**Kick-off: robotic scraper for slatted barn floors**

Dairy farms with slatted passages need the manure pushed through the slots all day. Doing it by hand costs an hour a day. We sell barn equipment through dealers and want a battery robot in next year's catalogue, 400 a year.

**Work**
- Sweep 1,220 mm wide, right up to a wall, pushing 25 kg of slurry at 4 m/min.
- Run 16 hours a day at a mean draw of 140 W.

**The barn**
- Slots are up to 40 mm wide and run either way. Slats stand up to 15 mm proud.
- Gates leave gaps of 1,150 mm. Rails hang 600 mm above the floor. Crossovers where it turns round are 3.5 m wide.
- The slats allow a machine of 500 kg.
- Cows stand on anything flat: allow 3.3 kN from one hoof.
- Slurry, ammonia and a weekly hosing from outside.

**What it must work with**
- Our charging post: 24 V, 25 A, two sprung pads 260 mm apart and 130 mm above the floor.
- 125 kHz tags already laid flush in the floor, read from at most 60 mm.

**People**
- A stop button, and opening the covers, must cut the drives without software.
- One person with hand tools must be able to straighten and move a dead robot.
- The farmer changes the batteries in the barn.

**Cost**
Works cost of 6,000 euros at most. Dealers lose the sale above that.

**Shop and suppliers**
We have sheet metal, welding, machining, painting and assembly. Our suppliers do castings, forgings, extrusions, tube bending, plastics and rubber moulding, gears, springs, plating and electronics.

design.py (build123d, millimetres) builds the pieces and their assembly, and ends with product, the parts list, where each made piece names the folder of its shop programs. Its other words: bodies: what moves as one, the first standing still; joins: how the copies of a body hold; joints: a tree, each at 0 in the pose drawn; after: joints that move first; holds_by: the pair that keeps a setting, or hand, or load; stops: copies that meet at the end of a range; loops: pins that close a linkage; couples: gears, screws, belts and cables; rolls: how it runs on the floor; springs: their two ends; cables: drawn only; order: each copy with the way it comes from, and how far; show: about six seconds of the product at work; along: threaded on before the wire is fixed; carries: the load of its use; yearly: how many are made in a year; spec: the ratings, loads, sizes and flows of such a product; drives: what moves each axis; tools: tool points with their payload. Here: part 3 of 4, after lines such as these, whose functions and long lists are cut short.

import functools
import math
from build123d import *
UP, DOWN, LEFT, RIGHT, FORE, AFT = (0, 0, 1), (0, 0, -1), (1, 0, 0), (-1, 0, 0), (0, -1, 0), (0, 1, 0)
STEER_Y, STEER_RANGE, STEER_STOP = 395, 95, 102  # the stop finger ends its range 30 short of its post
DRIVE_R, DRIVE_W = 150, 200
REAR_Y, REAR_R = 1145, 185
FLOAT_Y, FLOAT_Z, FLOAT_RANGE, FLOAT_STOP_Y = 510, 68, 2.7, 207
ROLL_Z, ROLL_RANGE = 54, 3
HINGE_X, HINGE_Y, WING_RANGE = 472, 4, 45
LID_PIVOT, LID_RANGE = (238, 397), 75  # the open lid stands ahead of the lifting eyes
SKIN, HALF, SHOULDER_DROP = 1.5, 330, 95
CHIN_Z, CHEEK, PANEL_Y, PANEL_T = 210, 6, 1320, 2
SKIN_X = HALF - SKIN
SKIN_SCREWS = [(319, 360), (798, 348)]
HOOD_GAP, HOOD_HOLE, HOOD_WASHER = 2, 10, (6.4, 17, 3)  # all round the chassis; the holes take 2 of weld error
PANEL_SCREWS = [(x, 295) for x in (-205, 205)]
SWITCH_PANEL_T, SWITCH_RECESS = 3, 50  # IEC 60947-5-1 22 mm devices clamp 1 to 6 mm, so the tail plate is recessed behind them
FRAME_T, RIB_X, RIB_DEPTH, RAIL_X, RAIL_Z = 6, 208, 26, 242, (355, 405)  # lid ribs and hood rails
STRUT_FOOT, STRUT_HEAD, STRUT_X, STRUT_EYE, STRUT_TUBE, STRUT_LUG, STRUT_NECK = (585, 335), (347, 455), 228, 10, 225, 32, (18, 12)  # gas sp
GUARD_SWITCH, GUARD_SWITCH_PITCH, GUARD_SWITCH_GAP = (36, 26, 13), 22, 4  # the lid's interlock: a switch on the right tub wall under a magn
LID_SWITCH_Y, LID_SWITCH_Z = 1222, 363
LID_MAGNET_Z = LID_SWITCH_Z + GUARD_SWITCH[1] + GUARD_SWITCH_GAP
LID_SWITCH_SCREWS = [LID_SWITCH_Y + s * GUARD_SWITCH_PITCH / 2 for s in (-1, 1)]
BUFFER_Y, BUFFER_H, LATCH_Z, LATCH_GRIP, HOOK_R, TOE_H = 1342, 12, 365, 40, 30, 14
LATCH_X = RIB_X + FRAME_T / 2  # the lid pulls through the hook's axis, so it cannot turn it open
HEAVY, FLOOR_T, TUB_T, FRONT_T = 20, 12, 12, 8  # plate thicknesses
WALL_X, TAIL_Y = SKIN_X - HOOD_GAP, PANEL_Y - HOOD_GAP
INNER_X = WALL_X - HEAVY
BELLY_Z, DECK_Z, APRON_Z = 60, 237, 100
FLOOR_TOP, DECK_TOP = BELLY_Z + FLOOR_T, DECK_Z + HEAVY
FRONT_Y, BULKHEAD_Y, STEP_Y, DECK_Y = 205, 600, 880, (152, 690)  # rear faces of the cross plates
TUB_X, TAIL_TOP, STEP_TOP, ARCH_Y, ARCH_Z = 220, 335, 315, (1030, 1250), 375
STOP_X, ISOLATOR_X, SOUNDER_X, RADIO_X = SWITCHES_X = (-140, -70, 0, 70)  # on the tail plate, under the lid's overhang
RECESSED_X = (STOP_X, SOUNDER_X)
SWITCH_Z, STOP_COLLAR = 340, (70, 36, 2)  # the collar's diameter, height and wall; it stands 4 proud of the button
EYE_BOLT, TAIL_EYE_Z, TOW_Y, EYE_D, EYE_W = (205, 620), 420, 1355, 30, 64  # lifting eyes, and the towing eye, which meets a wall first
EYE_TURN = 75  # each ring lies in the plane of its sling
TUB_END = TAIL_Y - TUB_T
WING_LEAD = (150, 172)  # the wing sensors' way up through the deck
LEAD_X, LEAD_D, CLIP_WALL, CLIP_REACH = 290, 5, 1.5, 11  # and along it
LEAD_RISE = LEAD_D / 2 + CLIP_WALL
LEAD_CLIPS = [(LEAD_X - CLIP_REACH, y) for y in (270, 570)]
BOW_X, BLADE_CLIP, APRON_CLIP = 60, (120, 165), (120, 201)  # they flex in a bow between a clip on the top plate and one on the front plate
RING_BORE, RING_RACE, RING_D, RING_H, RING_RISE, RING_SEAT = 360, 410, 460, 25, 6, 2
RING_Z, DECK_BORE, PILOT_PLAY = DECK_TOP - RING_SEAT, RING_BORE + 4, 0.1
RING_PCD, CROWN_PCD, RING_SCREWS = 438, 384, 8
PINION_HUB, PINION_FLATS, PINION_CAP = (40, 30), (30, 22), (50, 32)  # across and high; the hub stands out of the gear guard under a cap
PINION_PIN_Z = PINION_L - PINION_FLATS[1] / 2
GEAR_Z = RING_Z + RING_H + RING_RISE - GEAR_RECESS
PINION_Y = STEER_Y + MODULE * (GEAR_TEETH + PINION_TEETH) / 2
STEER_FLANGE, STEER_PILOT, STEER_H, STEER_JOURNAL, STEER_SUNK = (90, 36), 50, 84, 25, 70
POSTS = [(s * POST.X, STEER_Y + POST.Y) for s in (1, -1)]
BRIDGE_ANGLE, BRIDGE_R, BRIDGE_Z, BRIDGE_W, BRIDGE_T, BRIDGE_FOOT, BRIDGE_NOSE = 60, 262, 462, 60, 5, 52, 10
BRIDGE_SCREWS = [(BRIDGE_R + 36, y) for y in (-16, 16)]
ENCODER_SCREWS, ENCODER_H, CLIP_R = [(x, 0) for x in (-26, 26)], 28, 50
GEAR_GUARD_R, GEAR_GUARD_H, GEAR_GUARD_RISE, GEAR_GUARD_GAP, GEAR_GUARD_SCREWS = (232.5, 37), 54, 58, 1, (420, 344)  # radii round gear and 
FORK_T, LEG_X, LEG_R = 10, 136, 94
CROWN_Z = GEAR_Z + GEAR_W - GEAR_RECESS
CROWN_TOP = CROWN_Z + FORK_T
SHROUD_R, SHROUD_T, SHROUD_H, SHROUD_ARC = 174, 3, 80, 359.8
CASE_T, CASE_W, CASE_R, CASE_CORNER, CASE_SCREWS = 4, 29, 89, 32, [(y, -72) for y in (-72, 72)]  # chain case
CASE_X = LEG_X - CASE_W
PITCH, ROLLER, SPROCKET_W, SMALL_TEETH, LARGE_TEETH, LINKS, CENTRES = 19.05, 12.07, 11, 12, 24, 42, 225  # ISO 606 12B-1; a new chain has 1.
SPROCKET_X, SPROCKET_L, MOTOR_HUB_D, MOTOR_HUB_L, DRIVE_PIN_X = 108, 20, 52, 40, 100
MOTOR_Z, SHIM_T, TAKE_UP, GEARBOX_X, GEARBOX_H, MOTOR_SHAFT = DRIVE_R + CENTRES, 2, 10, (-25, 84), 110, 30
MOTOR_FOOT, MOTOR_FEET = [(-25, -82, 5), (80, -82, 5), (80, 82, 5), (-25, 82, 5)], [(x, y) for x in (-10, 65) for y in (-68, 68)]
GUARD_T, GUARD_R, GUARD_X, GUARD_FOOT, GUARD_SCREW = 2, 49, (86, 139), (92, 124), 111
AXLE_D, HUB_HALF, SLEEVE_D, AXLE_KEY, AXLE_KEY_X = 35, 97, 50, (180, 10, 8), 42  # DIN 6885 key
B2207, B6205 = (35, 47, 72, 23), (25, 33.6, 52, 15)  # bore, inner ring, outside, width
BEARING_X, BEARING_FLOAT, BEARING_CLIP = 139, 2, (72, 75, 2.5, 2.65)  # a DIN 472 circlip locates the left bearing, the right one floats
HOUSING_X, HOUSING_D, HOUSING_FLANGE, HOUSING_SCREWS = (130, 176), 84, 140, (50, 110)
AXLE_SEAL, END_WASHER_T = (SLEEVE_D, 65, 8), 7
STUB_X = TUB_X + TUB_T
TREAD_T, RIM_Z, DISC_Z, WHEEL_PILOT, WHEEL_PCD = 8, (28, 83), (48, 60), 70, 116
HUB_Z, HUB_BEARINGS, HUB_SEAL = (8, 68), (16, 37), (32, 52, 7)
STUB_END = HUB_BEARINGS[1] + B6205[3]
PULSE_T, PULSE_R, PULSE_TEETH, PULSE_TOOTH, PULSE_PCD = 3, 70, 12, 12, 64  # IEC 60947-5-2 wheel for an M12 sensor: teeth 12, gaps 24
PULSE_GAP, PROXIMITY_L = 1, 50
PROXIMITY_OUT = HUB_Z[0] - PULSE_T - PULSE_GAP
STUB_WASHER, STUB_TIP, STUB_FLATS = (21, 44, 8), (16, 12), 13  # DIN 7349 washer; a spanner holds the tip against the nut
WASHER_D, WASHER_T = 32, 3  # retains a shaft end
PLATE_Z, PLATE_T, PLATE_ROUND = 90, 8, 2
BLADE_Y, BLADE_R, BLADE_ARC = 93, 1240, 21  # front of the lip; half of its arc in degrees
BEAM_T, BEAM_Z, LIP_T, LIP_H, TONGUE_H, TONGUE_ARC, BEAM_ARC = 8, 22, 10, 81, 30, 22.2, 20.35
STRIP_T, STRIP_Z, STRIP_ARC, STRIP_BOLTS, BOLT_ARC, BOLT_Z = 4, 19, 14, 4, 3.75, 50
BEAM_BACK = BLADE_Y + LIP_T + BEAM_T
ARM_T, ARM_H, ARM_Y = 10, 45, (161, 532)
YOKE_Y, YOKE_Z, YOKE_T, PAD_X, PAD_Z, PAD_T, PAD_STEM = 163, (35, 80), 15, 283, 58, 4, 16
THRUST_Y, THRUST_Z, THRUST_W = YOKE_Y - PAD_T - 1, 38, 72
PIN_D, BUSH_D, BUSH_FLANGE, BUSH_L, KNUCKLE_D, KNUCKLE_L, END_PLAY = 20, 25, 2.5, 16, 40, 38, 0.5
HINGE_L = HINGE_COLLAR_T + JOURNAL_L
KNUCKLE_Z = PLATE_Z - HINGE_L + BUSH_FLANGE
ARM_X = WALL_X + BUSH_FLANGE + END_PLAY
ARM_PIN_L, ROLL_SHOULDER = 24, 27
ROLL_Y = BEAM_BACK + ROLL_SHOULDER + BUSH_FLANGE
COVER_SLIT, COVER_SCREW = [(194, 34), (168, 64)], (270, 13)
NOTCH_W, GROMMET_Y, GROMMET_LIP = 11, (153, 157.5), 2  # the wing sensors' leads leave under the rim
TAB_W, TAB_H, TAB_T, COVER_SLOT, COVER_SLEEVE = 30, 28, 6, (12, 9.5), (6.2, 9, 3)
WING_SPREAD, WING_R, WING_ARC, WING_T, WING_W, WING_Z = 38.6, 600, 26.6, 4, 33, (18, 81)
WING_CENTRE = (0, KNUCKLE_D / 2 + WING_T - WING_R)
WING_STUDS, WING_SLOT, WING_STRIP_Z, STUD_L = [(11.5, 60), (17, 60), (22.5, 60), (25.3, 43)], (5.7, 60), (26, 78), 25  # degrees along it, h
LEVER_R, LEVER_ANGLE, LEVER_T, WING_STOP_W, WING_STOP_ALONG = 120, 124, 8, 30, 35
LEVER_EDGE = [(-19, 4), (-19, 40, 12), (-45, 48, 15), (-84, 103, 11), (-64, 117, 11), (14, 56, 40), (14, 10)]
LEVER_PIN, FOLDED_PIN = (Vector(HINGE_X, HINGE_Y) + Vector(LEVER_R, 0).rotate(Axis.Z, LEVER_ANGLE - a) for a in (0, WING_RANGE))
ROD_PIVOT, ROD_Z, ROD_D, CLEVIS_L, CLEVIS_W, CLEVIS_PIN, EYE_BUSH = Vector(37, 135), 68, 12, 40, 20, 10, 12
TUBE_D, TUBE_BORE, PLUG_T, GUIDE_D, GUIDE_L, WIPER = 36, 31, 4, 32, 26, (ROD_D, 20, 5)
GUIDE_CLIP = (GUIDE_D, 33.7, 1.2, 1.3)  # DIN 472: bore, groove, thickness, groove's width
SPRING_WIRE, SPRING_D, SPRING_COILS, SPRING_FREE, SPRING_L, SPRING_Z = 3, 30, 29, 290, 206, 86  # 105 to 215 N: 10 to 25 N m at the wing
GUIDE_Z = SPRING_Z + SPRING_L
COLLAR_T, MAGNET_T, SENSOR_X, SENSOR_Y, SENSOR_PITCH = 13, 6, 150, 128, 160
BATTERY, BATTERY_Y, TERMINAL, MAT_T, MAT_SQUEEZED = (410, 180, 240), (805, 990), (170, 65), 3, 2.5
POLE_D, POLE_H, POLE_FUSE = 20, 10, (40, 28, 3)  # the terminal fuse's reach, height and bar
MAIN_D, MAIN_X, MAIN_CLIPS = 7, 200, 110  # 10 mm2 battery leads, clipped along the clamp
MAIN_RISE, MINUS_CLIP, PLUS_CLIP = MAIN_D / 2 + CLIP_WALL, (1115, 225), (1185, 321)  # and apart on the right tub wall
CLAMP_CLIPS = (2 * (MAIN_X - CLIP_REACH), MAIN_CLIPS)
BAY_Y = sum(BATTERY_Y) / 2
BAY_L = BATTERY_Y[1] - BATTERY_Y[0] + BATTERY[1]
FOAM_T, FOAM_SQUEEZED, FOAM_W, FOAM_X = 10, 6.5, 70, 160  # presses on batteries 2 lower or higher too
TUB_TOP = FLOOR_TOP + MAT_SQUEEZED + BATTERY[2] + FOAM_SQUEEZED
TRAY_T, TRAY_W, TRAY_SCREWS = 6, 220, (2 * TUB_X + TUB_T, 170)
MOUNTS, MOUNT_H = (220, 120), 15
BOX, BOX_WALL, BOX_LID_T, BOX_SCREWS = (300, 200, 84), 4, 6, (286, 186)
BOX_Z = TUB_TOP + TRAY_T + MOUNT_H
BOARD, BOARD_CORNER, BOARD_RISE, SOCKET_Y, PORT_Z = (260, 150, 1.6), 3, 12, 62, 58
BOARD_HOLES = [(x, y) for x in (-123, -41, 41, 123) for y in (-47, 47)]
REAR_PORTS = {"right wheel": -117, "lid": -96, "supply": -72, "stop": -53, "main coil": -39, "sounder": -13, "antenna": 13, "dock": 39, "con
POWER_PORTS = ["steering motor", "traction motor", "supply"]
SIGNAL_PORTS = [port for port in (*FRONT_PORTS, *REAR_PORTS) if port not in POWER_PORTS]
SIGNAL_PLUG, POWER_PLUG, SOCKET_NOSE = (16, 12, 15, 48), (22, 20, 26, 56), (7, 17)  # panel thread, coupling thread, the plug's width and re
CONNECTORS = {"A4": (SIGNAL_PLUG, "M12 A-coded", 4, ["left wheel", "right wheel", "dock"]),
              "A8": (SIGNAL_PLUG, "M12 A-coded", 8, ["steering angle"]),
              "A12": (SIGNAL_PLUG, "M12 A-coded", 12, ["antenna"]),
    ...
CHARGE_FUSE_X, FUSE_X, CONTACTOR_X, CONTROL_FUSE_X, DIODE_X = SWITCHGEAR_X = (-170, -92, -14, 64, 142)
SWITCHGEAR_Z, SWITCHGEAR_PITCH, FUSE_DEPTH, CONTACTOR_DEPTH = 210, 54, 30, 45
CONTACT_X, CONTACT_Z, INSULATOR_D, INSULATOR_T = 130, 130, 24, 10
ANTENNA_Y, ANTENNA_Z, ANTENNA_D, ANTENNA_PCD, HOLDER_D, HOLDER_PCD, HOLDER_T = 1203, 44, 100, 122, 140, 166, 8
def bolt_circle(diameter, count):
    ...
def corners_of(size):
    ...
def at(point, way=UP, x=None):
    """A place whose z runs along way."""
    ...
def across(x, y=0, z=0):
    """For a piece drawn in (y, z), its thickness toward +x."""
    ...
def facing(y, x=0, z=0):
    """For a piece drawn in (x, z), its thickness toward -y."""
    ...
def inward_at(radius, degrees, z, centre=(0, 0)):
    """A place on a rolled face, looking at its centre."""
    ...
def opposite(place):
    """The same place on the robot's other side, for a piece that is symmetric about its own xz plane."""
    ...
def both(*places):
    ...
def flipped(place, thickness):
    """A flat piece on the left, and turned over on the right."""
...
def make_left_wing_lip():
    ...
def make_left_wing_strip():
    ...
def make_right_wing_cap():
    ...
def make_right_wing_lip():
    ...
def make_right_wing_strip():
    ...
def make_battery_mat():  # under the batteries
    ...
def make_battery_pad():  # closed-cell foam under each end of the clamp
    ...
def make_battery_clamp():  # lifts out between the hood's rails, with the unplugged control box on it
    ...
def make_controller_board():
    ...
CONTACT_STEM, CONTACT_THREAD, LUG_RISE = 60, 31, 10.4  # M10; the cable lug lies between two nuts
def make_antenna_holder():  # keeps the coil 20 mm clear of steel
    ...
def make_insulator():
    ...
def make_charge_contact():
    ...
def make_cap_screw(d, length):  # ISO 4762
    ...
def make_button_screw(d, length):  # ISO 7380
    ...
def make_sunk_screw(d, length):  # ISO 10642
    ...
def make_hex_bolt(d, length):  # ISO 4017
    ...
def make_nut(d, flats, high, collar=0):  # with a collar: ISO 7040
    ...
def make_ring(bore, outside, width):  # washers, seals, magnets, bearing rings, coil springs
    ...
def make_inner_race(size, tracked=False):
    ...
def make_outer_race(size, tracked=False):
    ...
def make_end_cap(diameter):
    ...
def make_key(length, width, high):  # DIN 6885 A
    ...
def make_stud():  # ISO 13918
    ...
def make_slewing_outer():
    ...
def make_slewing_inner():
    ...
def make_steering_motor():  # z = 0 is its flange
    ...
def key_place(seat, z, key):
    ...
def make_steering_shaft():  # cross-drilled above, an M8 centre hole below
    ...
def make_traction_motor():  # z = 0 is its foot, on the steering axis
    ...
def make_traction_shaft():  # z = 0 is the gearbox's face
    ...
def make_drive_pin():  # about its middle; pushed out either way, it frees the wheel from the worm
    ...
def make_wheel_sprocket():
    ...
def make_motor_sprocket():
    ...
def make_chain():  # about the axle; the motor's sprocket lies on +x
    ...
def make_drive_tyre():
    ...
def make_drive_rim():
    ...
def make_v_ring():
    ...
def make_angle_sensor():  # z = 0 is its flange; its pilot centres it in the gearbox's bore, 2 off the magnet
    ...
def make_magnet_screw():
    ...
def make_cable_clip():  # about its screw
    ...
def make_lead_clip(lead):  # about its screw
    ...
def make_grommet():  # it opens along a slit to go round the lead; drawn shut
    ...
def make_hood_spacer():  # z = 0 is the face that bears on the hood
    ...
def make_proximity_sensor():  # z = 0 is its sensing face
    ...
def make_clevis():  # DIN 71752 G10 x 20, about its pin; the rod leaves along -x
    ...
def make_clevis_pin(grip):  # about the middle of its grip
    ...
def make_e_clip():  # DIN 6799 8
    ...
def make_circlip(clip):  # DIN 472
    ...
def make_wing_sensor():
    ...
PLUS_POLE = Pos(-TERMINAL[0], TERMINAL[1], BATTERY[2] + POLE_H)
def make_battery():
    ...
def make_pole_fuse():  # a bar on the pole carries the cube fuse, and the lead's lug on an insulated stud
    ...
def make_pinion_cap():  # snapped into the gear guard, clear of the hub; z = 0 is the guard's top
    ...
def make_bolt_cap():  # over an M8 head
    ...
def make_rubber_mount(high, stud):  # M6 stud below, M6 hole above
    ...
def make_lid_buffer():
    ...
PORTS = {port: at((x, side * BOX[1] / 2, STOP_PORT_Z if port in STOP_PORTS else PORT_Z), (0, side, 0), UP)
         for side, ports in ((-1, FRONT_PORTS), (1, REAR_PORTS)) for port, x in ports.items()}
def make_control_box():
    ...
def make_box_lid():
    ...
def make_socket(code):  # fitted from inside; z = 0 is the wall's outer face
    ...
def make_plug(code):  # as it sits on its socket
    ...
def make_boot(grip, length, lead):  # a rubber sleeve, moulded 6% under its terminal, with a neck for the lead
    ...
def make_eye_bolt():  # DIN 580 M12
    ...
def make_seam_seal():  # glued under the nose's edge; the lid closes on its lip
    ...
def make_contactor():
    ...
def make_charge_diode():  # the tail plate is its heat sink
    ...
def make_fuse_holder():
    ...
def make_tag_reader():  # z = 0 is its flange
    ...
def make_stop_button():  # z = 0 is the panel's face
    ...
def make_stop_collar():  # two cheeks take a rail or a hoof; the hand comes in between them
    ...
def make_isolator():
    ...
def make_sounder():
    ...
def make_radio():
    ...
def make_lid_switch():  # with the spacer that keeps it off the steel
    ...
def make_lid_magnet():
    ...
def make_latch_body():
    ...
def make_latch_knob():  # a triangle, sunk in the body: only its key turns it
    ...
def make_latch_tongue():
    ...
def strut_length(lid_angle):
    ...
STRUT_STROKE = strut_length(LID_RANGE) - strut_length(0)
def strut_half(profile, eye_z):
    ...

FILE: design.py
def make_strut_tube():
    return strut_half([(0, 8), (4, 8), (4, 20), (9, 20, -2), (9, STRUT_TUBE, -1), (4.05, STRUT_TUBE), (4.05, STRUT_TUBE - 20), (7.5, STRUT_TUBE - 20), (7.5, 30), (0, 30)], 0)


def make_strut_rod():  # its eye is screwed on over a neck, which holds the locking tube's foot
    piston, eye = STRUT_TUBE - 20 - STRUT_STROKE, strut_length(0)
    shoulder, foot = (eye - a for a in STRUT_NECK)
    return strut_half([(0, piston - 10), (7.45, piston - 10), (7.45, piston), (4, piston), (4, shoulder), (3, shoulder), (3, foot), (4, foot), (4, eye - 8), (0, eye - 8)], eye)


def make_locking_tube():  # at full stroke it tips behind the cylinder's end and props the lid, gas or no gas, until a thumb presses it back
    mouth, (shoulder, foot) = STRUT_TUBE - STRUT_STROKE + 2, (strut_length(0) - a for a in STRUT_NECK)
    return turned([(10, mouth), (11, mouth), (11, foot, -1), (3, foot), (3, shoulder), (10, shoulder)])


# ---------------------------------------------------------------- Assembly

STEER = Pos(0, STEER_Y, 0)
BRIDGE = STEER * Rot(0, 0, BRIDGE_ANGLE)
AXLE = at((0, STEER_Y, DRIVE_R), LEFT, UP)
OUTPUT = at((GEARBOX_X[1], STEER_Y, MOTOR_Z), LEFT, UP)
PINION = Pos(0, PINION_Y, 0)
GEAR_GUARD = STEER * Pos(GEAR_GUARD_GAP / 2, 0, DECK_TOP + GEAR_GUARD_RISE)
STUB = at((STUB_X, REAR_Y, REAR_R), LEFT, UP)
HINGE = Pos(HINGE_X, HINGE_Y, 0)
WING = HINGE * Rot(0, 0, WING_SPREAD - 90)
LEVER_KNEE = Vector(LEVER_EDGE[2][:2])
LEVER_WAY = (Vector(LEVER_EDGE[3][:2]) - LEVER_KNEE).normalized()
WING_STOP = HINGE * at(LEVER_KNEE + LEVER_WAY * WING_STOP_ALONG, LEVER_WAY, Vector(UP).cross(LEVER_WAY))
ROD_WAY = (LEVER_PIN - ROD_PIVOT).normalized()
ROD = at(ROD_PIVOT + (0, 0, ROD_Z), ROD_WAY, UP)
CLEVISES = both(at(LEVER_PIN + (0, 0, ROD_Z), UP, ROD_WAY)) + both(at(ROD_PIVOT + (0, 0, ROD_Z), UP, -ROD_WAY))
ROLL = at((0, 0, ROLL_Z), AFT, UP)
COVER = Pos(0, 0, PLATE_Z + PLATE_T)
CABINET = Pos(0, BAY_Y, BOX_Z)
STRUT_WAY = Vector(0, STRUT_HEAD[0] - STRUT_FOOT[0], STRUT_HEAD[1] - STRUT_FOOT[1]).normalized()
STRUTS = [at((s * STRUT_X, *STRUT_HEAD), -STRUT_WAY, LEFT) for s in (1, -1)]
ARM_BOLTS = both(*(at((ARM_X, y, FLOAT_Z), LEFT, UP) for y in (FLOAT_Y, FLOAT_STOP_Y)))
LID_BOLTS = both(at((RAIL_X, *LID_PIVOT), RIGHT, UP))

STRUT_FEET, STRUT_HEADS = both(at((RAIL_X, *STRUT_FOOT), RIGHT, UP)), both(at((RIB_X + FRAME_T, *STRUT_HEAD), LEFT, UP))
CONTACTS = both(at((CONTACT_X, TAIL_Y, CONTACT_Z), AFT, UP))
BUFFERS = both(Pos(LATCH_X, BUFFER_Y, RAIL_Z[1]))
LATCH_SEAT = at((LATCH_X, PANEL_Y + PANEL_T, LATCH_Z), AFT, LEFT)
AXLE_BEARINGS = [AXLE * Pos(0, 0, BEARING_X), opposite(AXLE * Pos(0, 0, BEARING_X + BEARING_FLOAT))]
DRIVE_PIN = Pos(DRIVE_PIN_X, STEER_Y, MOTOR_Z)
STEERING_PIN = across(0, PINION_Y, GEAR_Z + PINION_PIN_Z)
CLIPS = [*both(*(Pos(*p, DECK_TOP) for p in LEAD_CLIPS)), *both(at((APRON_CLIP[0], FRONT_Y - FRONT_T, APRON_CLIP[1]), FORE, DOWN)), *both(COVER * at((*BLADE_CLIP, 0), UP, AFT))]
BATTERY_CLIPS = [*(at((x, BAY_Y + y, TUB_TOP + TRAY_T), UP, (x, 0, 0)) for x, y in corners_of(CLAMP_CLIPS)), at((-TUB_X, *MINUS_CLIP), LEFT, FORE), at((-TUB_X, *PLUS_CLIP), LEFT, DOWN)]
BATTERIES = [Pos(0, y, FLOOR_TOP + MAT_SQUEEZED) * Rot(0, 0, a) for y, a in zip(BATTERY_Y, (180, 0))]
LID_SWITCH_X = GUARD_SWITCH[2] - RIB_X  # the inner face of both switch and magnet
STUD_Y, FUSE_Y, STUD_Z = TUB_END - CONTACTOR_DEPTH + 12, TUB_END - FUSE_DEPTH + 12, SWITCHGEAR_Z + 47
FRONT_POLE, REAR_POLE, POLE_Z = BATTERY_Y[0] - TERMINAL[1], BATTERY_Y[1] + TERMINAL[1], TUB_TOP - FOAM_SQUEEZED + POLE_H
FUSED_X, FUSED_Z = TERMINAL[0] - POLE_FUSE[0], POLE_Z + POLE_FUSE[1]


def on(z, point=(0, 0)):
    """So far along a place's own axis."""
    return Pos(*point, z)


def under(z, point=(0, 0)):
    """The same, turned over."""
    return Pos(*point, z) * Rot(180, 0, 0)


def on_tail(x):
    return at((x, TAIL_Y, SWITCH_Z), AFT, LEFT)


if __name__ == "__main__":
    def copies(piece, places):
        return [place * piece for place in places]

    nut_m8, nut_m10 = make_nut(8, 13, 6.8, 2.4), make_nut(10, 16, 8.4, 3)
    washer_m8, washer_m10 = make_ring(8.4, 16, 1.6), make_ring(10.5, 20, 2)
    shaft_ends = [*both(STUB * on(STUB_END)), ROLL * on(BEAM_BACK + ROLL_END)]
    knuckles, roll_knuckle = both(HINGE * on(KNUCKLE_Z)), ROLL * on(ROLL_Y)
    lid_reach, strut_reach = LID_PIVOT_PROFILE[-1][1], STRUT_PIVOT_PROFILE[-1][1]
    cover_screws = [COVER * COVER_BACK * at((s * COVER_SCREW[0], COVER_SLEEVE[2], COVER_SCREW[1]), AFT) for s in (1, -1)]
    holder_screws = [Pos(0, ANTENNA_Y) * on(FLOOR_TOP + HOLDER_T, p) for p in bolt_circle(HOLDER_PCD, 4)]
    hood_spacers = both(*(across(SKIN_X, *p) for p in SKIN_SCREWS)) + [at((x, PANEL_Y, z), AFT) for x, z in PANEL_SCREWS]
    hood_screws = [p * on(t) for p, t in zip(hood_spacers, [SKIN] * 4 + [PANEL_T] * 2)]
    signal_ports, power_ports = ([CABINET * PORTS[port] for port in ports] for ports in (SIGNAL_PORTS, POWER_PORTS))
    coded = {code: [CABINET * PORTS[port] for port in ports] for code, (*_, ports) in CONNECTORS.items()}
    sensors = [*both(STUB * under(PROXIMITY_OUT, (PULSE_R, 0))), facing(TAIL_Y + PROXIMITY_OUT, 0, CONTACT_Z)]
    plus_poles = [p * PLUS_POLE for p in BATTERIES]
    stud_seats = [WING * inward_at(WING_INSIDE - LIP_T - STRIP_T - 0.03, a, z, WING_CENTRE) for a, z in WING_STUDS]

    assembly = Compound(children=[
        Pos(0, 0, BELLY_Z) * make_floor(),  # Floor-1
        *copies(make_side_wall(), flipped(across(INNER_X), HEAVY)),  # Side wall
        *copies(make_tub_wall(), flipped(across(TUB_X), TUB_T)),  # Tub wall
        facing(FRONT_Y) * make_front_plate(),  # Front plate-1
        facing(BULKHEAD_Y) * make_bulkhead(),  # Bulkhead-1
        *copies(make_step_plate(), flipped(facing(STEP_Y), TUB_T)),  # Step plate
        facing(TAIL_Y) * make_tail_plate(),  # Tail plate-1
        Pos(0, 0, DECK_Z) * make_deck(),  # Deck-1
        *copies(make_battery_stop(), [Pos(0, BAY_Y, FLOOR_TOP) * Rot(0, 0, a) * Pos(0, BAY_L / 2) for a in (180, 0)]),  # Battery stop
        *copies(make_stop_post(), [on(DECK_TOP, p) for p in POSTS]),  # Stop post
        *copies(make_cap_screw(10, 90), [on(DECK_TOP + POST_H, p) for p in POSTS]),  # Post screw
        *copies(make_eye_bolt(), both(on(DECK_TOP, EYE_BOLT) * Rot(0, 0, EYE_TURN))),  # Eye bolt

        STEER * on(RING_Z) * make_slewing_outer(),  # Slewing outer ring-1
        STEER * on(RING_Z) * make_slewing_inner(),  # Slewing inner ring-1
        *copies(make_cap_screw(8, 30), [STEER * on(RING_Z + RING_H - 9, p) for p in bolt_circle(RING_PCD, RING_SCREWS)]),  # Ring screw
        STEER * on(GEAR_Z) * make_steering_gear(),  # Steering gear-1
        *copies(make_cap_screw(8, 55), [STEER * on(CROWN_TOP, p) for p in bolt_circle(CROWN_PCD, RING_SCREWS)]),  # Crown screw
        PINION * on(DECK_Z) * make_steering_motor(),  # Steering motor-1
        PINION * on(DECK_Z) * make_steering_shaft(),  # Steering shaft-1
        PINION * under(DECK_Z - STEER_SUNK) * make_magnet_screw(),  # Steering magnet-1
        PINION * on(DECK_Z - STEER_H) * make_angle_sensor(),  # Steering encoder-1
        *copies(make_button_screw(4, 10), [PINION * under(DECK_Z - STEER_H - 4, p) for p in ENCODER_SCREWS]),  # Encoder screw
        PINION * on(DECK_TOP) * make_slot_cover(),  # Slot cover-1
        *copies(make_button_screw(6, 30), [PINION * on(DECK_TOP + SKIN, p) for p in corners_of(STEER_FLANGE)]),  # Steering motor screw
        PINION * on(GEAR_Z) * make_pinion(),  # Pinion-1
        STEERING_PIN * make_clevis_pin(PINION_FLATS[0]),  # Steering pin-1
        STEERING_PIN * under(-PINION_FLATS[0] / 2 - 0.1) * Rot(0, 0, 90) * make_e_clip(),  # Steering pin clip-1
        PINION * on(DECK_TOP + GEAR_GUARD_RISE + SKIN) * make_pinion_cap(),  # Pinion cap-1
        *copies(make_shaft_washer(), shaft_ends),  # Shaft washer
        *copies(make_hex_bolt(8, 20), [p * on(WASHER_T) for p in shaft_ends]),  # Shaft bolt
        *copies(make_gear_guard_top(), flipped(GEAR_GUARD, SKIN)),  # Gear guard top
        *copies(make_gear_guard_skirt(), flipped(GEAR_GUARD * on(-GEAR_GUARD_H), GEAR_GUARD_H)),  # Gear guard skirt
        *copies(make_ring(6.4, 12, GEAR_GUARD_RISE), [STEER * on(DECK_TOP, p) for p in corners_of(GEAR_GUARD_SCREWS)]),  # Guard spacer
        *copies(make_cap_screw(6, 70), [STEER * on(DECK_TOP + GEAR_GUARD_RISE + SKIN, p) for p in corners_of(GEAR_GUARD_SCREWS)]),  # Gear guard screw
        *copies(make_lead_clip(LEAD_D), CLIPS),  # Lead clip
        *copies(make_button_screw(5, 10), [p * on(2) for p in CLIPS]),  # Lead clip screw
        BRIDGE * on(DECK_TOP) * make_cable_bridge(),  # Cable bridge-1
        *copies(make_cap_screw(8, 20), [BRIDGE * on(DECK_TOP + BRIDGE_T, p) for p in BRIDGE_SCREWS]),  # Bridge screw
        BRIDGE * on(BRIDGE_Z + BRIDGE_T, (CLIP_R, -21)) * make_cable_clip(),  # Cable clip-1
        BRIDGE * on(BRIDGE_Z + BRIDGE_T + 2, (CLIP_R, -21)) * make_button_screw(5, 8),  # Clip screw-1

        STEER * on(CROWN_Z) * make_fork_crown(),  # Fork crown-1
        *copies(make_fork_leg(), flipped(across(LEG_X, STEER_Y, DRIVE_R), FORK_T)),  # Fork leg
        across(CASE_X, STEER_Y, DRIVE_R) * make_case_rim(),  # Chain case rim-1
        across(CASE_X - CASE_T, STEER_Y, DRIVE_R) * make_case_wall(),  # Chain case wall-1
        across(LEG_X + FORK_T, STEER_Y, DRIVE_R) * make_case_cover(),  # Chain case cover-1
        *copies(make_cap_screw(6, 45), [across(LEG_X + FORK_T, STEER_Y, DRIVE_R) * on(GUARD_T, p) for p in CASE_SCREWS]),  # Case screw
        STEER * on(CROWN_Z - SHROUD_H) * make_wheel_shroud(),  # Wheel shroud-1
        STEER * on(CROWN_TOP) * make_stop_finger(),  # Stop finger-1
        *copies(make_bearing_housing(), both(AXLE)),  # Bearing housing
        *copies(make_cap_screw(8, 20), both(*(AXLE * on(LEG_X + 2 * FORK_T, p) for p in corners_of(HOUSING_SCREWS)))),  # Housing screw
        *copies(make_outer_race(B2207, tracked=True), AXLE_BEARINGS),  # Axle bearing outer
        *copies(make_inner_race(B2207, tracked=True), AXLE_BEARINGS),  # Axle bearing inner
        AXLE_BEARINGS[0] * on(B2207[3] + 0.1) * make_circlip(BEARING_CLIP),  # Bearing circlip-1
        *copies(make_ring(*AXLE_SEAL), both(AXLE * on(HOUSING_X[0]))),  # Axle seal
        *copies(make_end_cap(B2207[2]), both(AXLE * on(HOUSING_X[1] - 7))),  # Axle cap
        AXLE * make_drive_axle(),  # Drive axle-1
        AXLE * key_place(AXLE_D, AXLE_KEY_X, AXLE_KEY) * make_key(*AXLE_KEY),  # Axle key-1
        AXLE * make_drive_rim(),  # Drive rim-1
        AXLE * make_drive_tyre(),  # Drive tyre-1
        *copies(make_short_sleeve(), [AXLE * on(HUB_HALF), AXLE * on(SPROCKET_X + SPROCKET_L)]),  # Short sleeve
        AXLE * on(-BEARING_X - BEARING_FLOAT) * make_long_sleeve(),  # Long sleeve-1
        AXLE * on(HUB_HALF) * make_v_ring(),  # Case seal-1
        *copies(make_end_washer(), [p * on(B2207[3]) for p in AXLE_BEARINGS]),  # End washer
        *copies(make_sunk_screw(10, 25), [p * on(B2207[3] + END_WASHER_T) for p in AXLE_BEARINGS]),  # Axle screw
        AXLE * on(SPROCKET_X) * make_wheel_sprocket(),  # Wheel sprocket-1
        AXLE * on(SPROCKET_X, (CENTRES, 0)) * make_motor_sprocket(),  # Motor sprocket-1
        AXLE * on(SPROCKET_X + SPROCKET_L - SPROCKET_W / 2) * make_chain(),  # Chain-1
        STEER * on(CROWN_TOP) * make_motor_shim(),  # Motor shim-1
        STEER * on(CROWN_TOP + SHIM_T) * make_traction_motor(),  # Traction motor-1
        OUTPUT * make_traction_shaft(),  # Traction shaft-1
        DRIVE_PIN * make_drive_pin(),  # Drive pin-1
        *copies(make_e_clip(), [DRIVE_PIN * Rot(0, a, -90) * on(MOTOR_HUB_D / 2 + 0.1) for a in (0, 180)]),  # Drive pin clip
        *copies(make_cap_screw(8, 30), [STEER * on(CROWN_TOP + SHIM_T + 10, p) for p in MOTOR_FEET]),  # Foot screw
        across(GUARD_X[0], STEER_Y, CROWN_TOP) * make_guard_arch(),  # Guard arch-1
        across(GUARD_X[1] - GUARD_T, STEER_Y, CROWN_TOP) * make_guard_cheek(),  # Guard cheek-1
        across(GUARD_X[0], STEER_Y, CROWN_TOP) * make_guard_back(),  # Guard back-1
        *copies(make_button_screw(6, 12), [STEER * Pos(sum(GUARD_X) / 2, s * GUARD_SCREW, CROWN_TOP + GUARD_T) for s in (-1, 1)]),  # Guard screw

        *copies(make_stub_axle(), both(STUB)),  # Stub axle
        *copies(make_ring(*STUB_WASHER), both(STUB * under(-TUB_T))),  # Stub washer
        *copies(make_nut(20, 30, 18, 6), both(STUB * under(-TUB_T - STUB_WASHER[2]))),  # Stub nut
        *copies(make_rear_hub(), both(STUB)),  # Rear hub
        *copies(make_outer_race(B6205), both(*(STUB * on(z) for z in HUB_BEARINGS))),  # Hub bearing outer
        *copies(make_inner_race(B6205), both(*(STUB * on(z) for z in HUB_BEARINGS))),  # Hub bearing inner
        *copies(make_hub_spacer(), both(STUB * on(HUB_BEARINGS[0] + B6205[3]))),  # Hub spacer
        *copies(make_ring(*HUB_SEAL), both(STUB * on(HUB_Z[0]))),  # Hub seal
        *copies(make_end_cap(B6205[2]), both(STUB * on(HUB_Z[1] - 7))),  # Hub cap
        *copies(make_pulse_disc(), both(STUB * on(HUB_Z[0] - PULSE_T))),  # Pulse disc
        *copies(make_button_screw(5, 10), both(*(STUB * under(HUB_Z[0] - PULSE_T, p) for p in bolt_circle(PULSE_PCD, 3)))),  # Disc screw
        *copies(make_rear_wheel(), both(STUB)),  # Rear wheel
        *copies(make_rear_tyre(), both(STUB)),  # Rear tyre
        *copies(make_hex_bolt(10, 25), both(*(STUB * on(DISC_Z[1], p) for p in bolt_circle(WHEEL_PCD, 4)))),  # Wheel bolt
        *copies(make_proximity_sensor(), sensors),  # Proximity sensor
        *copies(make_nut(12, 18, 6), [p * on(TUB_T + PROXIMITY_OUT) for p in sensors]),  # Sensor nut

        *copies(make_blade_arm(), flipped(across(ARM_X), ARM_T)),  # Blade arm
        facing(YOKE_Y + YOKE_T) * make_yoke_bar(),  # Yoke bar-1
        *copies(make_slide_pad(), both(facing(YOKE_Y, PAD_X, PAD_Z))),  # Slide pad
        *copies(make_arm_pin(), [p * on(-ARM_PIN_L) for p in ARM_BOLTS]),  # Arm pin
        *copies(make_button_screw(10, 50), [p * on(ARM_T) for p in ARM_BOLTS]),  # Arm bolt
        *copies(washer_m10, [p * under(-ARM_PIN_L) for p in ARM_BOLTS]),  # Arm washer
        *copies(nut_m10, [p * under(-ARM_PIN_L - 2) for p in ARM_BOLTS]),  # Arm nut
        *copies(make_knuckle(), knuckles),  # Knuckle
        *copies(make_pivot_bush(), [p * end for p in knuckles for end in (under(0), on(KNUCKLE_L))] + both(across(WALL_X, FLOAT_Y, FLOAT_Z))),  # Pivot bush
        roll_knuckle * make_roll_knuckle(),  # Roll knuckle-1
        *copies(make_roll_bush(), [roll_knuckle * end for end in (under(0), on(KNUCKLE_L))]),  # Roll bush
        Pos(0, 0, PLATE_Z) * make_top_plate(),  # Top plate-1
        make_blade_beam(),  # Blade beam-1
        make_blade_lip(),  # Blade lip-1
        *copies(make_blade_strip(), [Pos(*BLADE_CENTRE) * Rot(0, 0, -s * STRIP_ARC) * Pos(0, -BLADE_CENTRE[1]) for s in (-1, 0, 1)]),  # Blade strip
        *copies(make_ring(8.4, 24, 2), [inward_at(BLADE_R - STRIP_T - 0.05, a, BOLT_Z, BLADE_CENTRE) for a in BOLT_ANGLES]),  # Lip washer
        *copies(make_button_screw(8, 25), [inward_at(BLADE_R - STRIP_T - 2.05, a, BOLT_Z, BLADE_CENTRE) for a in BOLT_ANGLES]),  # Lip screw
        ROLL * on(BEAM_BACK) * make_roll_post(),  # Roll post-1
        *copies(make_thrust_tab(), [facing(THRUST_Y, s * PAD_X) for s in (1, -1)]),  # Thrust tab
        *copies(make_rod_lug(), flipped(on(ROD_Z - LEVER_T / 2), LEVER_T)),  # Rod lug
        *copies(make_spring_tube(), both(ROD)),  # Spring tube
        *copies(make_tube_plug(), both(ROD * on(CLEVIS_L))),  # Tube plug
        *copies(make_rod_bush(), both(ROD * on(GUIDE_Z))),  # Rod bush
        *copies(make_ring(*WIPER), both(ROD * on(GUIDE_Z + GUIDE_L - WIPER[2]))),  # Rod wiper
        *copies(make_circlip(GUIDE_CLIP), both(ROD * on(GUIDE_Z + GUIDE_L))),  # Tube circlip
        *copies(make_spring_rod(), both(ROD * on(SPRING_Z))),  # Spring rod
        *copies(make_ring(SPRING_D - 2 * SPRING_WIRE, SPRING_D, SPRING_L), both(ROD * on(SPRING_Z))),  # Wing spring
        *copies(make_spring_collar(), both(ROD * on(SPRING_Z))),  # Spring collar
        *copies(make_ring(10.2, 28, MAGNET_T), both(ROD * under(SPRING_Z - COLLAR_T))),  # Rod magnet
        *copies(nut_m10, both(ROD * under(SPRING_Z - COLLAR_T - MAGNET_T))),  # Rod nut
        *copies(make_ring(CLEVIS_PIN, EYE_BUSH, LEVER_T), [p * on(-LEVER_T / 2) for p in CLEVISES]),  # Eye bush
        *copies(make_clevis(), CLEVISES),  # Clevis
        *copies(make_clevis_pin(CLEVIS_W), [p * under(0) for p in CLEVISES]),  # Clevis pin
        *copies(make_e_clip(), [Pos(p.position) * on(10.1) * Rot(0, 0, -90) for p in CLEVISES]),  # Clevis clip
        *copies(make_wing_sensor(), both(COVER * Pos(SENSOR_X, SENSOR_Y))),  # Wing sensor
        *copies(make_button_screw(5, 10), [COVER * on(4, p) for p in SENSOR_SCREWS]),  # Sensor screw
        COVER * make_blade_cover(),  # Blade cover-1
        *copies(make_grommet(), [COVER * facing(GROMMET_Y[1], s * WING_LEAD[0]) for s in (1, -1)]),  # Lead grommet
        *copies(make_cover_tab(), [COVER * COVER_BACK * facing(0, s * COVER_SCREW[0]) for s in (1, -1)]),  # Cover tab
        *copies(make_ring(*COVER_SLEEVE), [p * under(0) for p in cover_screws]),  # Cover sleeve
        *copies(make_ring(6.4, 18, 1.6), cover_screws + holder_screws),  # Wide washer
        *copies(make_hex_bolt(6, 12), [p * on(1.6) for p in cover_screws]),  # Cover screw

        *copies(make_hinge_pin(), both(HINGE * on(PLATE_Z))),  # Hinge pin
        *copies(make_button_screw(10, 65), both(HINGE * on(PLATE_Z + PLATE_T))),  # Hinge screw
        *copies(make_hinge_nut(), both(HINGE * under(PLATE_Z - HINGE_L))),  # Hinge nut
        *copies(make_wing_stop(), flipped(WING_STOP, LEVER_T)),  # Wing stop
        *copies(make_wing_plate(), flipped(WING * on(WING_Z[0]), WING_Z[1] - WING_Z[0])),  # Wing plate
        WING * on(WING_Z[1]) * make_left_wing_cap(),  # Left wing cap-1
        opposite(WING) * on(WING_Z[1]) * make_right_wing_cap(),  # Right wing cap-1
        *copies(make_wing_lever(), flipped(HINGE * on(ROD_Z - LEVER_T / 2), LEVER_T)),  # Wing lever
        WING * make_left_wing_lip(),  # Left wing lip-1
        opposite(WING) * make_right_wing_lip(),  # Right wing lip-1
        WING * make_left_wing_strip(),  # Left wing strip-1
        opposite(WING) * make_right_wing_strip(),  # Right wing strip-1
        *copies(make_stud(), both(*(WING * inward_at(WING_INSIDE, a, z, WING_CENTRE) for a, z in WING_STUDS))),  # Wing stud
        *copies(make_ring(8.4, 24, 2), both(stud_seats[-1] * on(0.1))),  # Tip washer
        *copies(nut_m8, both(*stud_seats[:-1], stud_seats[-1] * on(2.1))),  # Strip nut

        make_nose(),  # Nose-1
        make_lid(),  # Lid-1
        across(SKIN_X) * make_left_side_skin(),  # Left side skin-1
        opposite(across(SKIN_X)) * make_right_side_skin(),  # Right side skin-1
        *copies(make_flank_brace(), flipped(across(SKIN_X - FRAME_T), FRAME_T)),  # Flank brace
        make_seam_seal(),  # Seam seal-1
        make_rear_panel(),  # Rear panel-1
        *copies(make_hood_spacer(), hood_spacers),  # Hood spacer
        *copies(make_ring(*HOOD_WASHER), hood_screws),  # Hood washer

        *copies(make_button_screw(6, 16), [p * on(HOOD_WASHER[2]) for p in hood_screws]),  # Hood screw
        *copies(make_hood_rail(), flipped(across(RAIL_X), FRAME_T)),  # Hood rail
        *copies(make_lid_rib(), flipped(across(RIB_X), FRAME_T)),  # Lid rib
        *copies(make_lid_pivot(), LID_BOLTS),  # Lid pivot
        *copies(make_strut_pivot(), STRUT_FEET + STRUT_HEADS),  # Strut pivot
        *copies(washer_m8, [p * on(lid_reach) for p in LID_BOLTS] + [p * on(strut_reach) for p in STRUT_FEET + STRUT_HEADS]),  # Pivot washer
        *copies(make_cap_screw(8, 55), [p * on(lid_reach + 1.6) for p in LID_BOLTS]),  # Lid bolt
        *copies(make_cap_screw(8, 40), [p * on(strut_reach + 1.6) for p in STRUT_FEET] + [p * under(-FRAME_T) for p in STRUT_HEADS]),  # Strut bolt
        *copies(nut_m8, [p * under(-FRAME_T) for p in LID_BOLTS + STRUT_FEET] + [p * on(strut_reach + 1.6) for p in STRUT_HEADS]),  # Pivot nut
        *copies(make_strut_tube(), STRUTS),  # Strut tube
        *copies(make_strut_rod(), STRUTS),  # Strut rod
        STRUTS[0] * make_locking_tube(),  # Locking tube-1
        *copies(make_lid_buffer(), BUFFERS),  # Lid buffer
        *copies(make_nut(6, 10, 5.2, 1.8), [p * under(-PANEL_T) for p in BUFFERS]),  # Buffer nut
        LATCH_SEAT * make_latch_body(),  # Latch body-1
        LATCH_SEAT * make_latch_knob(),  # Latch knob-1
        LATCH_SEAT * on(-LATCH_GRIP - PANEL_T) * make_latch_tongue(),  # Latch tongue-1
        across(-TUB_X, LID_SWITCH_Y, LID_SWITCH_Z) * make_lid_switch(),  # Lid switch-1
        *copies(make_cap_screw(4, 35), [across(LID_SWITCH_X, y, LID_SWITCH_Z) for y in LID_SWITCH_SCREWS]),  # Interlock screw
        across(-RIB_X, LID_SWITCH_Y, LID_MAGNET_Z) * make_lid_magnet(),  # Lid magnet-1
        *copies(make_cap_screw(4, 20), [across(LID_SWITCH_X, y, LID_MAGNET_Z) for y in LID_SWITCH_SCREWS]),  # Magnet screw
        on_tail(STOP_X) * make_stop_collar(),  # Stop collar-1
        on_tail(STOP_X) * on(STOP_COLLAR[2]) * make_stop_button(),  # Stop button-1
        on_tail(ISOLATOR_X) * make_isolator(),  # Isolator-1
        on_tail(SOUNDER_X) * make_sounder(),  # Sounder-1
        on_tail(RADIO_X) * make_radio(),  # Radio-1
        *copies(make_nut(22, 27, 5), [LATCH_SEAT * under(-PANEL_T), *(on_tail(x) * under(-SWITCH_PANEL_T if x in RECESSED_X else -TUB_T) for x in SWITCHES_X)]),  # Panel nut

        *copies(make_battery(), BATTERIES),  # Battery
        *copies(make_pole_fuse(), plus_poles),  # Pole fuse
        *copies(make_hex_bolt(8, 12), [p * on(POLE_FUSE[2]) for p in plus_poles]),  # Pole bolt
        *copies(make_bolt_cap(), [p * on(POLE_FUSE[2]) for p in plus_poles]),  # Bolt cap
        *copies(make_boot(POLE_D, POLE_H, 7.5), [p * Pos(x, 0, z - POLE_H) for p in plus_poles for x, z in (POLE_FUSE[:2], (2 * TERMINAL[0], 0))]),  # Pole boot
        *copies(make_lead_clip(MAIN_D), BATTERY_CLIPS),  # Main clip
        *copies(make_button_screw(5, 8), [p * on(2) for p in BATTERY_CLIPS]),  # Main clip screw
        Pos(0, BAY_Y, FLOOR_TOP) * make_battery_mat(),  # Battery mat-1
        *copies(make_battery_pad(), [Pos(s * FOAM_X, BAY_Y, TUB_TOP - FOAM_T) for s in (1, -1)]),  # Battery pad
        Pos(0, BAY_Y, TUB_TOP) * make_battery_clamp(),  # Battery clamp-1
        *copies(make_cap_screw(6, 16), [Pos(0, BAY_Y) * on(TUB_TOP + TRAY_T, p) for p in corners_of(TRAY_SCREWS)]),  # Clamp screw
        *copies(make_rubber_mount(MOUNT_H, TRAY_T), [CABINET * on(-MOUNT_H, p) for p in corners_of(MOUNTS)]),  # Rubber mount
        CABINET * make_control_box(),  # Control box-1
        *copies(make_ring(6.2, 19, 2), [CABINET * on(BOX_WALL, p) for p in corners_of(MOUNTS)]),  # Sealing washer
        *copies(make_button_screw(6, 12), [CABINET * on(BOX_WALL + 2, p) for p in corners_of(MOUNTS)]),  # Mount screw
        CABINET * on(BOARD_RISE) * make_controller_board(),  # Controller board-1
        *copies(make_cap_screw(4, 8), [CABINET * on(BOARD_RISE + BOARD[2], p) for p in BOARD_HOLES]),  # Board screw
        *copies(make_socket("A4"), coded["A4"]),  # Signal socket A4
        *copies(make_socket("A8"), coded["A8"]),  # Signal socket A8
        *copies(make_socket("A12"), coded["A12"]),  # Signal socket A12
        *copies(make_socket("B5"), coded["B5"]),  # Signal socket B5
        *copies(make_socket("C3"), coded["C3"]),  # Signal socket C3
        *copies(make_socket("D4"), coded["D4"]),  # Signal socket D4
        *copies(make_socket("P5"), coded["P5"]),  # Signal socket P5
        *copies(make_socket("L4"), coded["L4"]),  # Signal socket L4
        *copies(make_socket("S3"), coded["S3"]),  # Signal socket S3
        *copies(make_socket("T4"), coded["T4"]),  # Signal socket T4
        *copies(make_nut(16, 19, 3.5), signal_ports),  # Signal nut
        *copies(make_plug("A4"), coded["A4"]),  # Signal plug A4
        *copies(make_plug("A8"), coded["A8"]),  # Signal plug A8
        *copies(make_plug("A12"), coded["A12"]),  # Signal plug A12
        *copies(make_plug("B5"), coded["B5"]),  # Signal plug B5
        *copies(make_plug("C3"), coded["C3"]),  # Signal plug C3
        *copies(make_plug("D4"), coded["D4"]),  # Signal plug D4
        *copies(make_plug("P5"), coded["P5"]),  # Signal plug P5
        *copies(make_plug("L4"), coded["L4"]),  # Signal plug L4
        *copies(make_plug("S3"), coded["S3"]),  # Signal plug S3
        *copies(make_plug("T4"), coded["T4"]),  # Signal plug T4
        *copies(make_socket("2P"), coded["2P"]),  # Power socket 2P
        *copies(make_socket("3P"), coded["3P"]),  # Power socket 3P
        *copies(make_socket("4P"), coded["4P"]),  # Power socket 4P
        *copies(make_nut(22, 27, 5), power_ports),  # Power nut
        *copies(make_plug("2P"), coded["2P"]),  # Power plug 2P
        *copies(make_plug("3P"), coded["3P"]),  # Power plug 3P
        *copies(make_plug("4P"), coded["4P"]),  # Power plug 4P
        CABINET * on(BOX[2]) * make_box_lid(),  # Box lid-1
        *copies(make_cap_screw(4, 12), [CABINET * on(BOX[2] + BOX_LID_T, p) for p in corners_of(BOX_SCREWS)]),  # Box screw
        facing(TUB_END, CONTACTOR_X, SWITCHGEAR_Z) * make_contactor(),  # Contactor-1
        facing(TUB_END, DIODE_X, SWITCHGEAR_Z) * make_charge_diode(),  # Charge diode-1
        facing(TUB_END, CHARGE_FUSE_X, SWITCHGEAR_Z) * make_fuse_holder(),  # Charge fuse-1
        facing(TUB_END, FUSE_X, SWITCHGEAR_Z) * make_fuse_holder(),  # Fuse-1
        facing(TUB_END, CONTROL_FUSE_X, SWITCHGEAR_Z) * make_fuse_holder(),  # Control fuse-1
        *copies(make_cap_screw(5, 12), [facing(TUB_END - 3, *p) for p in SWITCHGEAR_SCREWS]),  # Switchgear screw
        *copies(make_boot(6, 12, 7.5), [Pos(x + s * 11, STUD_Y if x == CONTACTOR_X else FUSE_Y, STUD_Z - 12) for x in SWITCHGEAR_X for s in (-1, 1)]),  # Stud boot
        *copies(make_insulator(), [p * side for p in CONTACTS for side in (on(0), under(-TUB_T))]),  # Insulator
        *copies(make_charge_contact(), [p * on(INSULATOR_T) for p in CONTACTS]),  # Charge contact
        *copies(washer_m10, [p * under(-TUB_T - INSULATOR_T) for p in CONTACTS]),  # Contact washer
        *copies(make_nut(10, 16, 8.4), [p * under(-TUB_T - INSULATOR_T - 2) for p in CONTACTS]),  # Contact nut
        *copies(nut_m10, [p * under(-TUB_T - INSULATOR_T - 2 - LUG_RISE) for p in CONTACTS]),  # Lug nut
        *copies(make_ring(10.5, 20, 2), [p * under(-TUB_T - INSULATOR_T - LUG_RISE) for p in CONTACTS]),  # Cable lug
        *copies(make_boot(20, CONTACT_STEM - TUB_T - 2 * INSULATOR_T, 7.5), [p * under(-TUB_T - INSULATOR_T) for p in CONTACTS]),  # Contact boot
        Pos(0, ANTENNA_Y, FLOOR_TOP) * make_antenna_holder(),  # Antenna holder-1
        *copies(make_cap_screw(6, 20), [p * on(1.6) for p in holder_screws]),  # Holder screw
        Pos(0, ANTENNA_Y, FLOOR_TOP + HOLDER_T) * make_tag_reader(),  # Tag reader-1
        *copies(make_cap_screw(5, 16), [Pos(0, ANTENNA_Y) * on(FLOOR_TOP + HOLDER_T + 5, p) for p in bolt_circle(ANTENNA_PCD, 3)]),  # Reader screw
    ])


# ---------------------------------------------------------------- Product

def n(piece, *numbers):
    return [f"{piece}-{k}" for k in numbers or (1,)]


def run(piece, last, first=1):
    return n(piece, *range(first, last + 1))


def made(material, finish, *names):
    return {name: {"folder": name.lower().replace(" ", "_"), "material": material, "finish": finish} for name in names}


def unit(bought, finish, grams, *threads, **more):
    return {"bought": bought, "finish": finish, "grams": grams, **({"threads": list(threads)} if threads else {}), **more}


def thread(d, start, end, place=Location(), male=False, pitch=None):
    pitch = pitch or {4: 0.7, 5: 0.8, 6: 1, 8: 1.25, 10: 1.5, 12: 1.75, 20: 2.5}[d]
    return {"male": male, "d": d, "pitch": pitch, "from": list((place * on(start)).position), "to": list((place * on(end)).position)}


def put(what, way=None, travel=60, **more):
    return {"put": [what] if isinstance(what, str) else what, **({"from": list(way), "travel": travel} if way else {}), **more}


def group(name, *steps):
    return {"group": name, "steps": list(steps)}


def joined(kind, copy, *others):
    return [[copy, other, kind] for other in others]


STAINLESS, S355, STEEL, BLUE, BLACK = "stainless steel 304", "structural steel S355", "stainless steel", "#2b7cc9 paint", "black plastic"
FASTENERS = {
    "Ring screw": "ISO4762 M8x30", "Crown screw": "ISO4762 M8x55", "Steering motor screw": "ISO7380 M6x30", "Shaft bolt": "ISO4017 M8x20",
    "Bridge screw": "ISO4762 M8x20", "Encoder screw": "ISO7380 M4x10", "Clip screw": "ISO7380 M5x8", "Housing screw": "ISO4762 M8x20",
    "Axle screw": "ISO10642 M10x25", "Foot screw": "ISO4762 M8x30", "Guard screw": "ISO7380 M6x12", "Case screw": "ISO4762 M6x45",
    "Stub nut": "ISO7040 M20", "Disc screw": "ISO7380 M5x10", "Wheel bolt": "ISO4017 M10x25",
    "Arm bolt": "ISO7380 M10x50", "Arm washer": "ISO7089 M10", "Arm nut": "ISO7040 M10", "Lip screw": "ISO7380 M8x25",
    "Rod nut": "ISO7040 M10", "Clevis clip": "DIN6799 8", "Drive pin clip": "DIN6799 8", "Sensor screw": "ISO7380 M5x10", "Cover screw": "ISO4017 M6x12",
    "Hinge screw": "ISO7380 M10x65", "Strip nut": "ISO7040 M8", "Hood screw": "ISO7380 M6x16", "Pivot washer": "ISO7089 M8",
    "Lid bolt": "ISO4762 M8x55", "Strut bolt": "ISO4762 M8x40", "Pivot nut": "ISO7040 M8", "Buffer nut": "ISO7040 M6",
    "Clamp screw": "ISO4762 M6x16", "Mount screw": "ISO7380 M6x12", "Board screw": "ISO4762 M4x8", "Box screw": "ISO4762 M4x12",
    "Switchgear screw": "ISO4762 M5x12", "Contact washer": "ISO7089 M10", "Contact nut": "ISO4032 M10", "Lug nut": "ISO7040 M10", "Holder screw": "ISO4762 M6x20",
    "Reader screw": "ISO4762 M5x16", "Gear guard screw": "ISO4762 M6x70", "Lead clip screw": "ISO7380 M5x10", "Main clip screw": "ISO7380 M5x8",
    "Post screw": "ISO4762 M10x90", "Steering pin clip": "DIN6799 8", "Interlock screw": "ISO4762 M4x35", "Magnet screw": "ISO4762 M4x20", "Pole bolt": "ISO4017 M8x12"}
SLEWING = "sealed four-point ball slewing ring bearing 360 x 460 x 31"
TRACTION = "DC worm gear motor 24 V 200 W 3000 rpm, 350:1, 85 N m, with Hall encoder and cross-drilled shaft"
STEERING = "DC worm gear motor 24 V 80 W 3000 rpm, 125:1, 13 N m, with cross-drilled shaft"
DRIVE_WHEEL = "foam-filled drive wheel 300 x 200, hub 35 with keyway"
AXLE_BEARING = "self-aligning ball bearing 2207-2RS 35 x 72 x 23"
# Shut, at 1.3 x their rating, the gas springs give 66 N m against the lid's 97: a hand lifts it with 28 N, and they take over at half way
GAS_SPRING = "pair of stainless gas springs 8/18, stroke 160, 417 extended, 250 N, damped on extension, with eyes, one with a locking tube"
LATCH = "stainless quarter-turn hook latch M22 for an 8 mm triangular key, with detent"
ENCLOSURE = "polycarbonate enclosure 300 x 200 x 90, IP66, with gasket and brass inserts"
PANEL_THREAD = thread(22, 0, -20, male=True, pitch=1.5)
SWITCHGEAR = ["Charge fuse-1", "Fuse-1", "Contactor-1", "Control fuse-1", "Charge diode-1"]
SIDES = [(1, "left", 1), (2, "right", -1)]  # copy number, name, sign of x


def towards(place, side=1):
    """The way that a place's own axis points, on either side of the robot."""
    way = Plane(place).z_dir
    return [side * way.X, way.Y, way.Z]


def on_rod(z, side):
    """A point on the axis of either spring cartridge."""
    point = (ROD * on(z)).position
    return [side * point.X, point.Y, point.Z]


def cable(d, colour, *legs):
    """Each leg is a body and the corners of the cable's way on it, which are rounded; between two legs the cable hangs free."""
    through = []
    for body, *corners in legs:
        points = [Vector(c) for c in corners]
        ways = [(b - a).normalized() for a, b in zip(points, points[1:])]
        through.append([body, list(points[0]), list(ways[0])])
        for corner, before, after in zip(points[1:], ways, ways[1:]):
            back = 3.3 * d * math.tan(math.radians(before.get_angle(after)) / 2)
            through += [[body, list(corner - before * back), list(before)], [body, list(corner + after * back), list(after)]]
        through.append([body, list(points[-1]), list(ways[-1])])
    return {"d": d, "finish": f"{colour} rubber", "through": through}


SOCKET_Z, LINK_Z = BOX_Z + BOARD_RISE + BOARD[2], STUD_Z + 34
COIL_Y, STEM_Y, SWITCH_Y, PROXIMITY_IN = TUB_END - CONTACTOR_DEPTH, TAIL_Y + INSULATOR_T - CONTACT_STEM, TAIL_Y - 40, PROXIMITY_L - PROXIMITY_OUT


def at_port(port, out):
    """So far out from the box's wall."""
    return (CABINET * PORTS[port] * on(out)).position


def pigtail(port):
    """From a plug on the board to the back of its socket."""
    back = at_port(port, -BOX_WALL - 5)
    y = BAY_Y + math.copysign(SOCKET_Y, back.Y - BAY_Y)
    return cable(7 if port in POWER_PORTS else 4, "black", ("chassis", (back.X, y, SOCKET_Z), (back.X, y, back.Z), back))


def from_box(port, y, *corners, aside=0):
    """From a plug on the box straight out as far as y."""
    tail = at_port(port, (POWER_PLUG if port in POWER_PORTS else SIGNAL_PLUG)[3]) + (aside, 0, 0)
    return ("chassis", tail, (tail.X, y, tail.Z), *corners)


def stud(x, side, z=LINK_Z):
    """Down from z onto the right (-1) or left (1) stud of the switchgear at x."""
    y = STUD_Y if x == CONTACTOR_X else FUSE_Y
    return [(x + 11 * side, y, z), (x + 11 * side, y, STUD_Z)]


def battery_cables():
    """The series link and the minus lead lie in clips on either end of the clamp; plus runs high along the right wall, and minus low."""
    x, wall, clamp, over = TERMINAL[0], MAIN_RISE - TUB_X, TUB_TOP + TRAY_T + MAIN_RISE, 32
    drop, high = MINUS_CLIP[0] - CLIP_REACH, PLUS_CLIP[1] - CLIP_REACH
    link = [(FUSED_X, FRONT_POLE, FUSED_Z), (FUSED_X, FRONT_POLE, FUSED_Z + over), (x, 765, FUSED_Z + over), (MAIN_X, 820, clamp), (MAIN_X, 975, clamp),
            (MAIN_X, 1015, POLE_Z + over), (x, REAR_POLE, POLE_Z + over), (x, REAR_POLE, POLE_Z)]
    plus = [(-FUSED_X, REAR_POLE, FUSED_Z), (-FUSED_X, REAR_POLE, FUSED_Z + over), (-150, 1095, FUSED_Z + over), (wall, 1155, high), (wall, 1220, high),
            (FUSE_X - 11, 1245, high), *stud(FUSE_X, -1, high)]
    minus = [(-x, FRONT_POLE, POLE_Z), (-x, FRONT_POLE, POLE_Z + over), (-MAIN_X, 780, POLE_Z + over), (-MAIN_X, 820, clamp), (-MAIN_X, drop, clamp), (wall, drop, 270),
             (wall, drop, CONTACT_Z), (-CONTACT_X, 1225, CONTACT_Z), (-CONTACT_X, STEM_Y, CONTACT_Z)]
    return [cable(MAIN_D, colour, ("chassis", *way)) for colour, way in (("red", link), ("red", plus), ("black", minus))]


def stop_cables():
    """Stop button and lid switch are both on the chassis, behind the batteries."""
    x = LID_SWITCH_X - GUARD_SWITCH[2] / 2
    return [cable(LEAD_D, "yellow", from_box("stop", 1070, (REAR_PORTS["stop"], 1110, SWITCH_Z), (REAR_PORTS["stop"], 1180, SWITCH_Z), (STOP_X, 1215, SWITCH_Z), (on_tail(STOP_X) * on(STOP_COLLAR[2] - 45)).position)),
            cable(LEAD_D, "yellow", from_box("lid", 1172, (x, 1172, LID_SWITCH_Z), (x, LID_SWITCH_Y - GUARD_SWITCH[0] / 2, LID_SWITCH_Z)))]


def on_bridge(r, y, z):
    return tuple((BRIDGE * Pos(r, y, z)).position)


def traction_cable(port, d, lane, x):  # its loop round the steering axis follows the whole range
    z, top = BRIDGE_Z + BRIDGE_T + 4.5, CROWN_TOP + SHIM_T + 96
    return cable(d, "black", from_box(port, 715, on_bridge(310, lane, z), on_bridge(-50, lane, z)),
                 ("fork", (x, STEER_Y - 55, top + 32), (x, STEER_Y, top + 32), (x, STEER_Y, top)))


def wing_cable(name, s):  # laid in from the side all the way, with its plug on; its bow under the deck follows the blade's float
    x, y, bow = s * WING_LEAD[0], WING_LEAD[1], s * BOW_X
    deck, apron, blade = DECK_TOP + LEAD_RISE, (FRONT_Y - FRONT_T - LEAD_RISE, APRON_CLIP[1] - CLIP_REACH), (BLADE_CLIP[1] + CLIP_REACH, PLATE_Z + PLATE_T + LEAD_RISE)
    return cable(LEAD_D, "grey", from_box(f"{name} wing", 720, (s * 190, 700, 325), (s * LEAD_X, 660, deck), (s * LEAD_X, 215, deck), (x, y, 280), (x, y, 225), (x, *apron), (bow, *apron), (bow, 188, 168)),
                 ("blade", (bow, 180, 124), (bow, *blade), (x, *blade), (x, SENSOR_Y + 10, blade[1])))


def rear_wheel_steps(k, name, s):
    out, inward, first = (s, 0, 0), (-s, 0, 0), 2 * k - 1
    return [
        put(n("Stub axle", k), out), put(n("Stub washer", k), inward), put(n("Stub nut", k), inward),
        group(f"{name} hub", put(n("Rear hub", k)),
              put(n("Hub bearing outer", first) + n("Hub bearing inner", first), inward), put(n("Hub spacer", k), out),
              put(n("Hub bearing outer", first + 1) + n("Hub bearing inner", first + 1), out),
              put(n("Hub seal", k), inward), put(n("Pulse disc", k), inward), put(run("Disc screw", 3 * k, 3 * k - 2), inward)),
        put(f"@{name} hub", out, 120), put(n("Shaft washer", k), out), put(n("Shaft bolt", k), out), put(n("Hub cap", k), out),
        group(f"{name} wheel", put(n("Rear wheel", k)), put(n("Rear tyre", k), in_place="poured")),
        put(f"@{name} wheel", out, 120), put(run("Wheel bolt", 4 * k, 4 * k - 3), out),
        put(n("Proximity sensor", k), inward), put(n("Sensor nut", k), inward)]
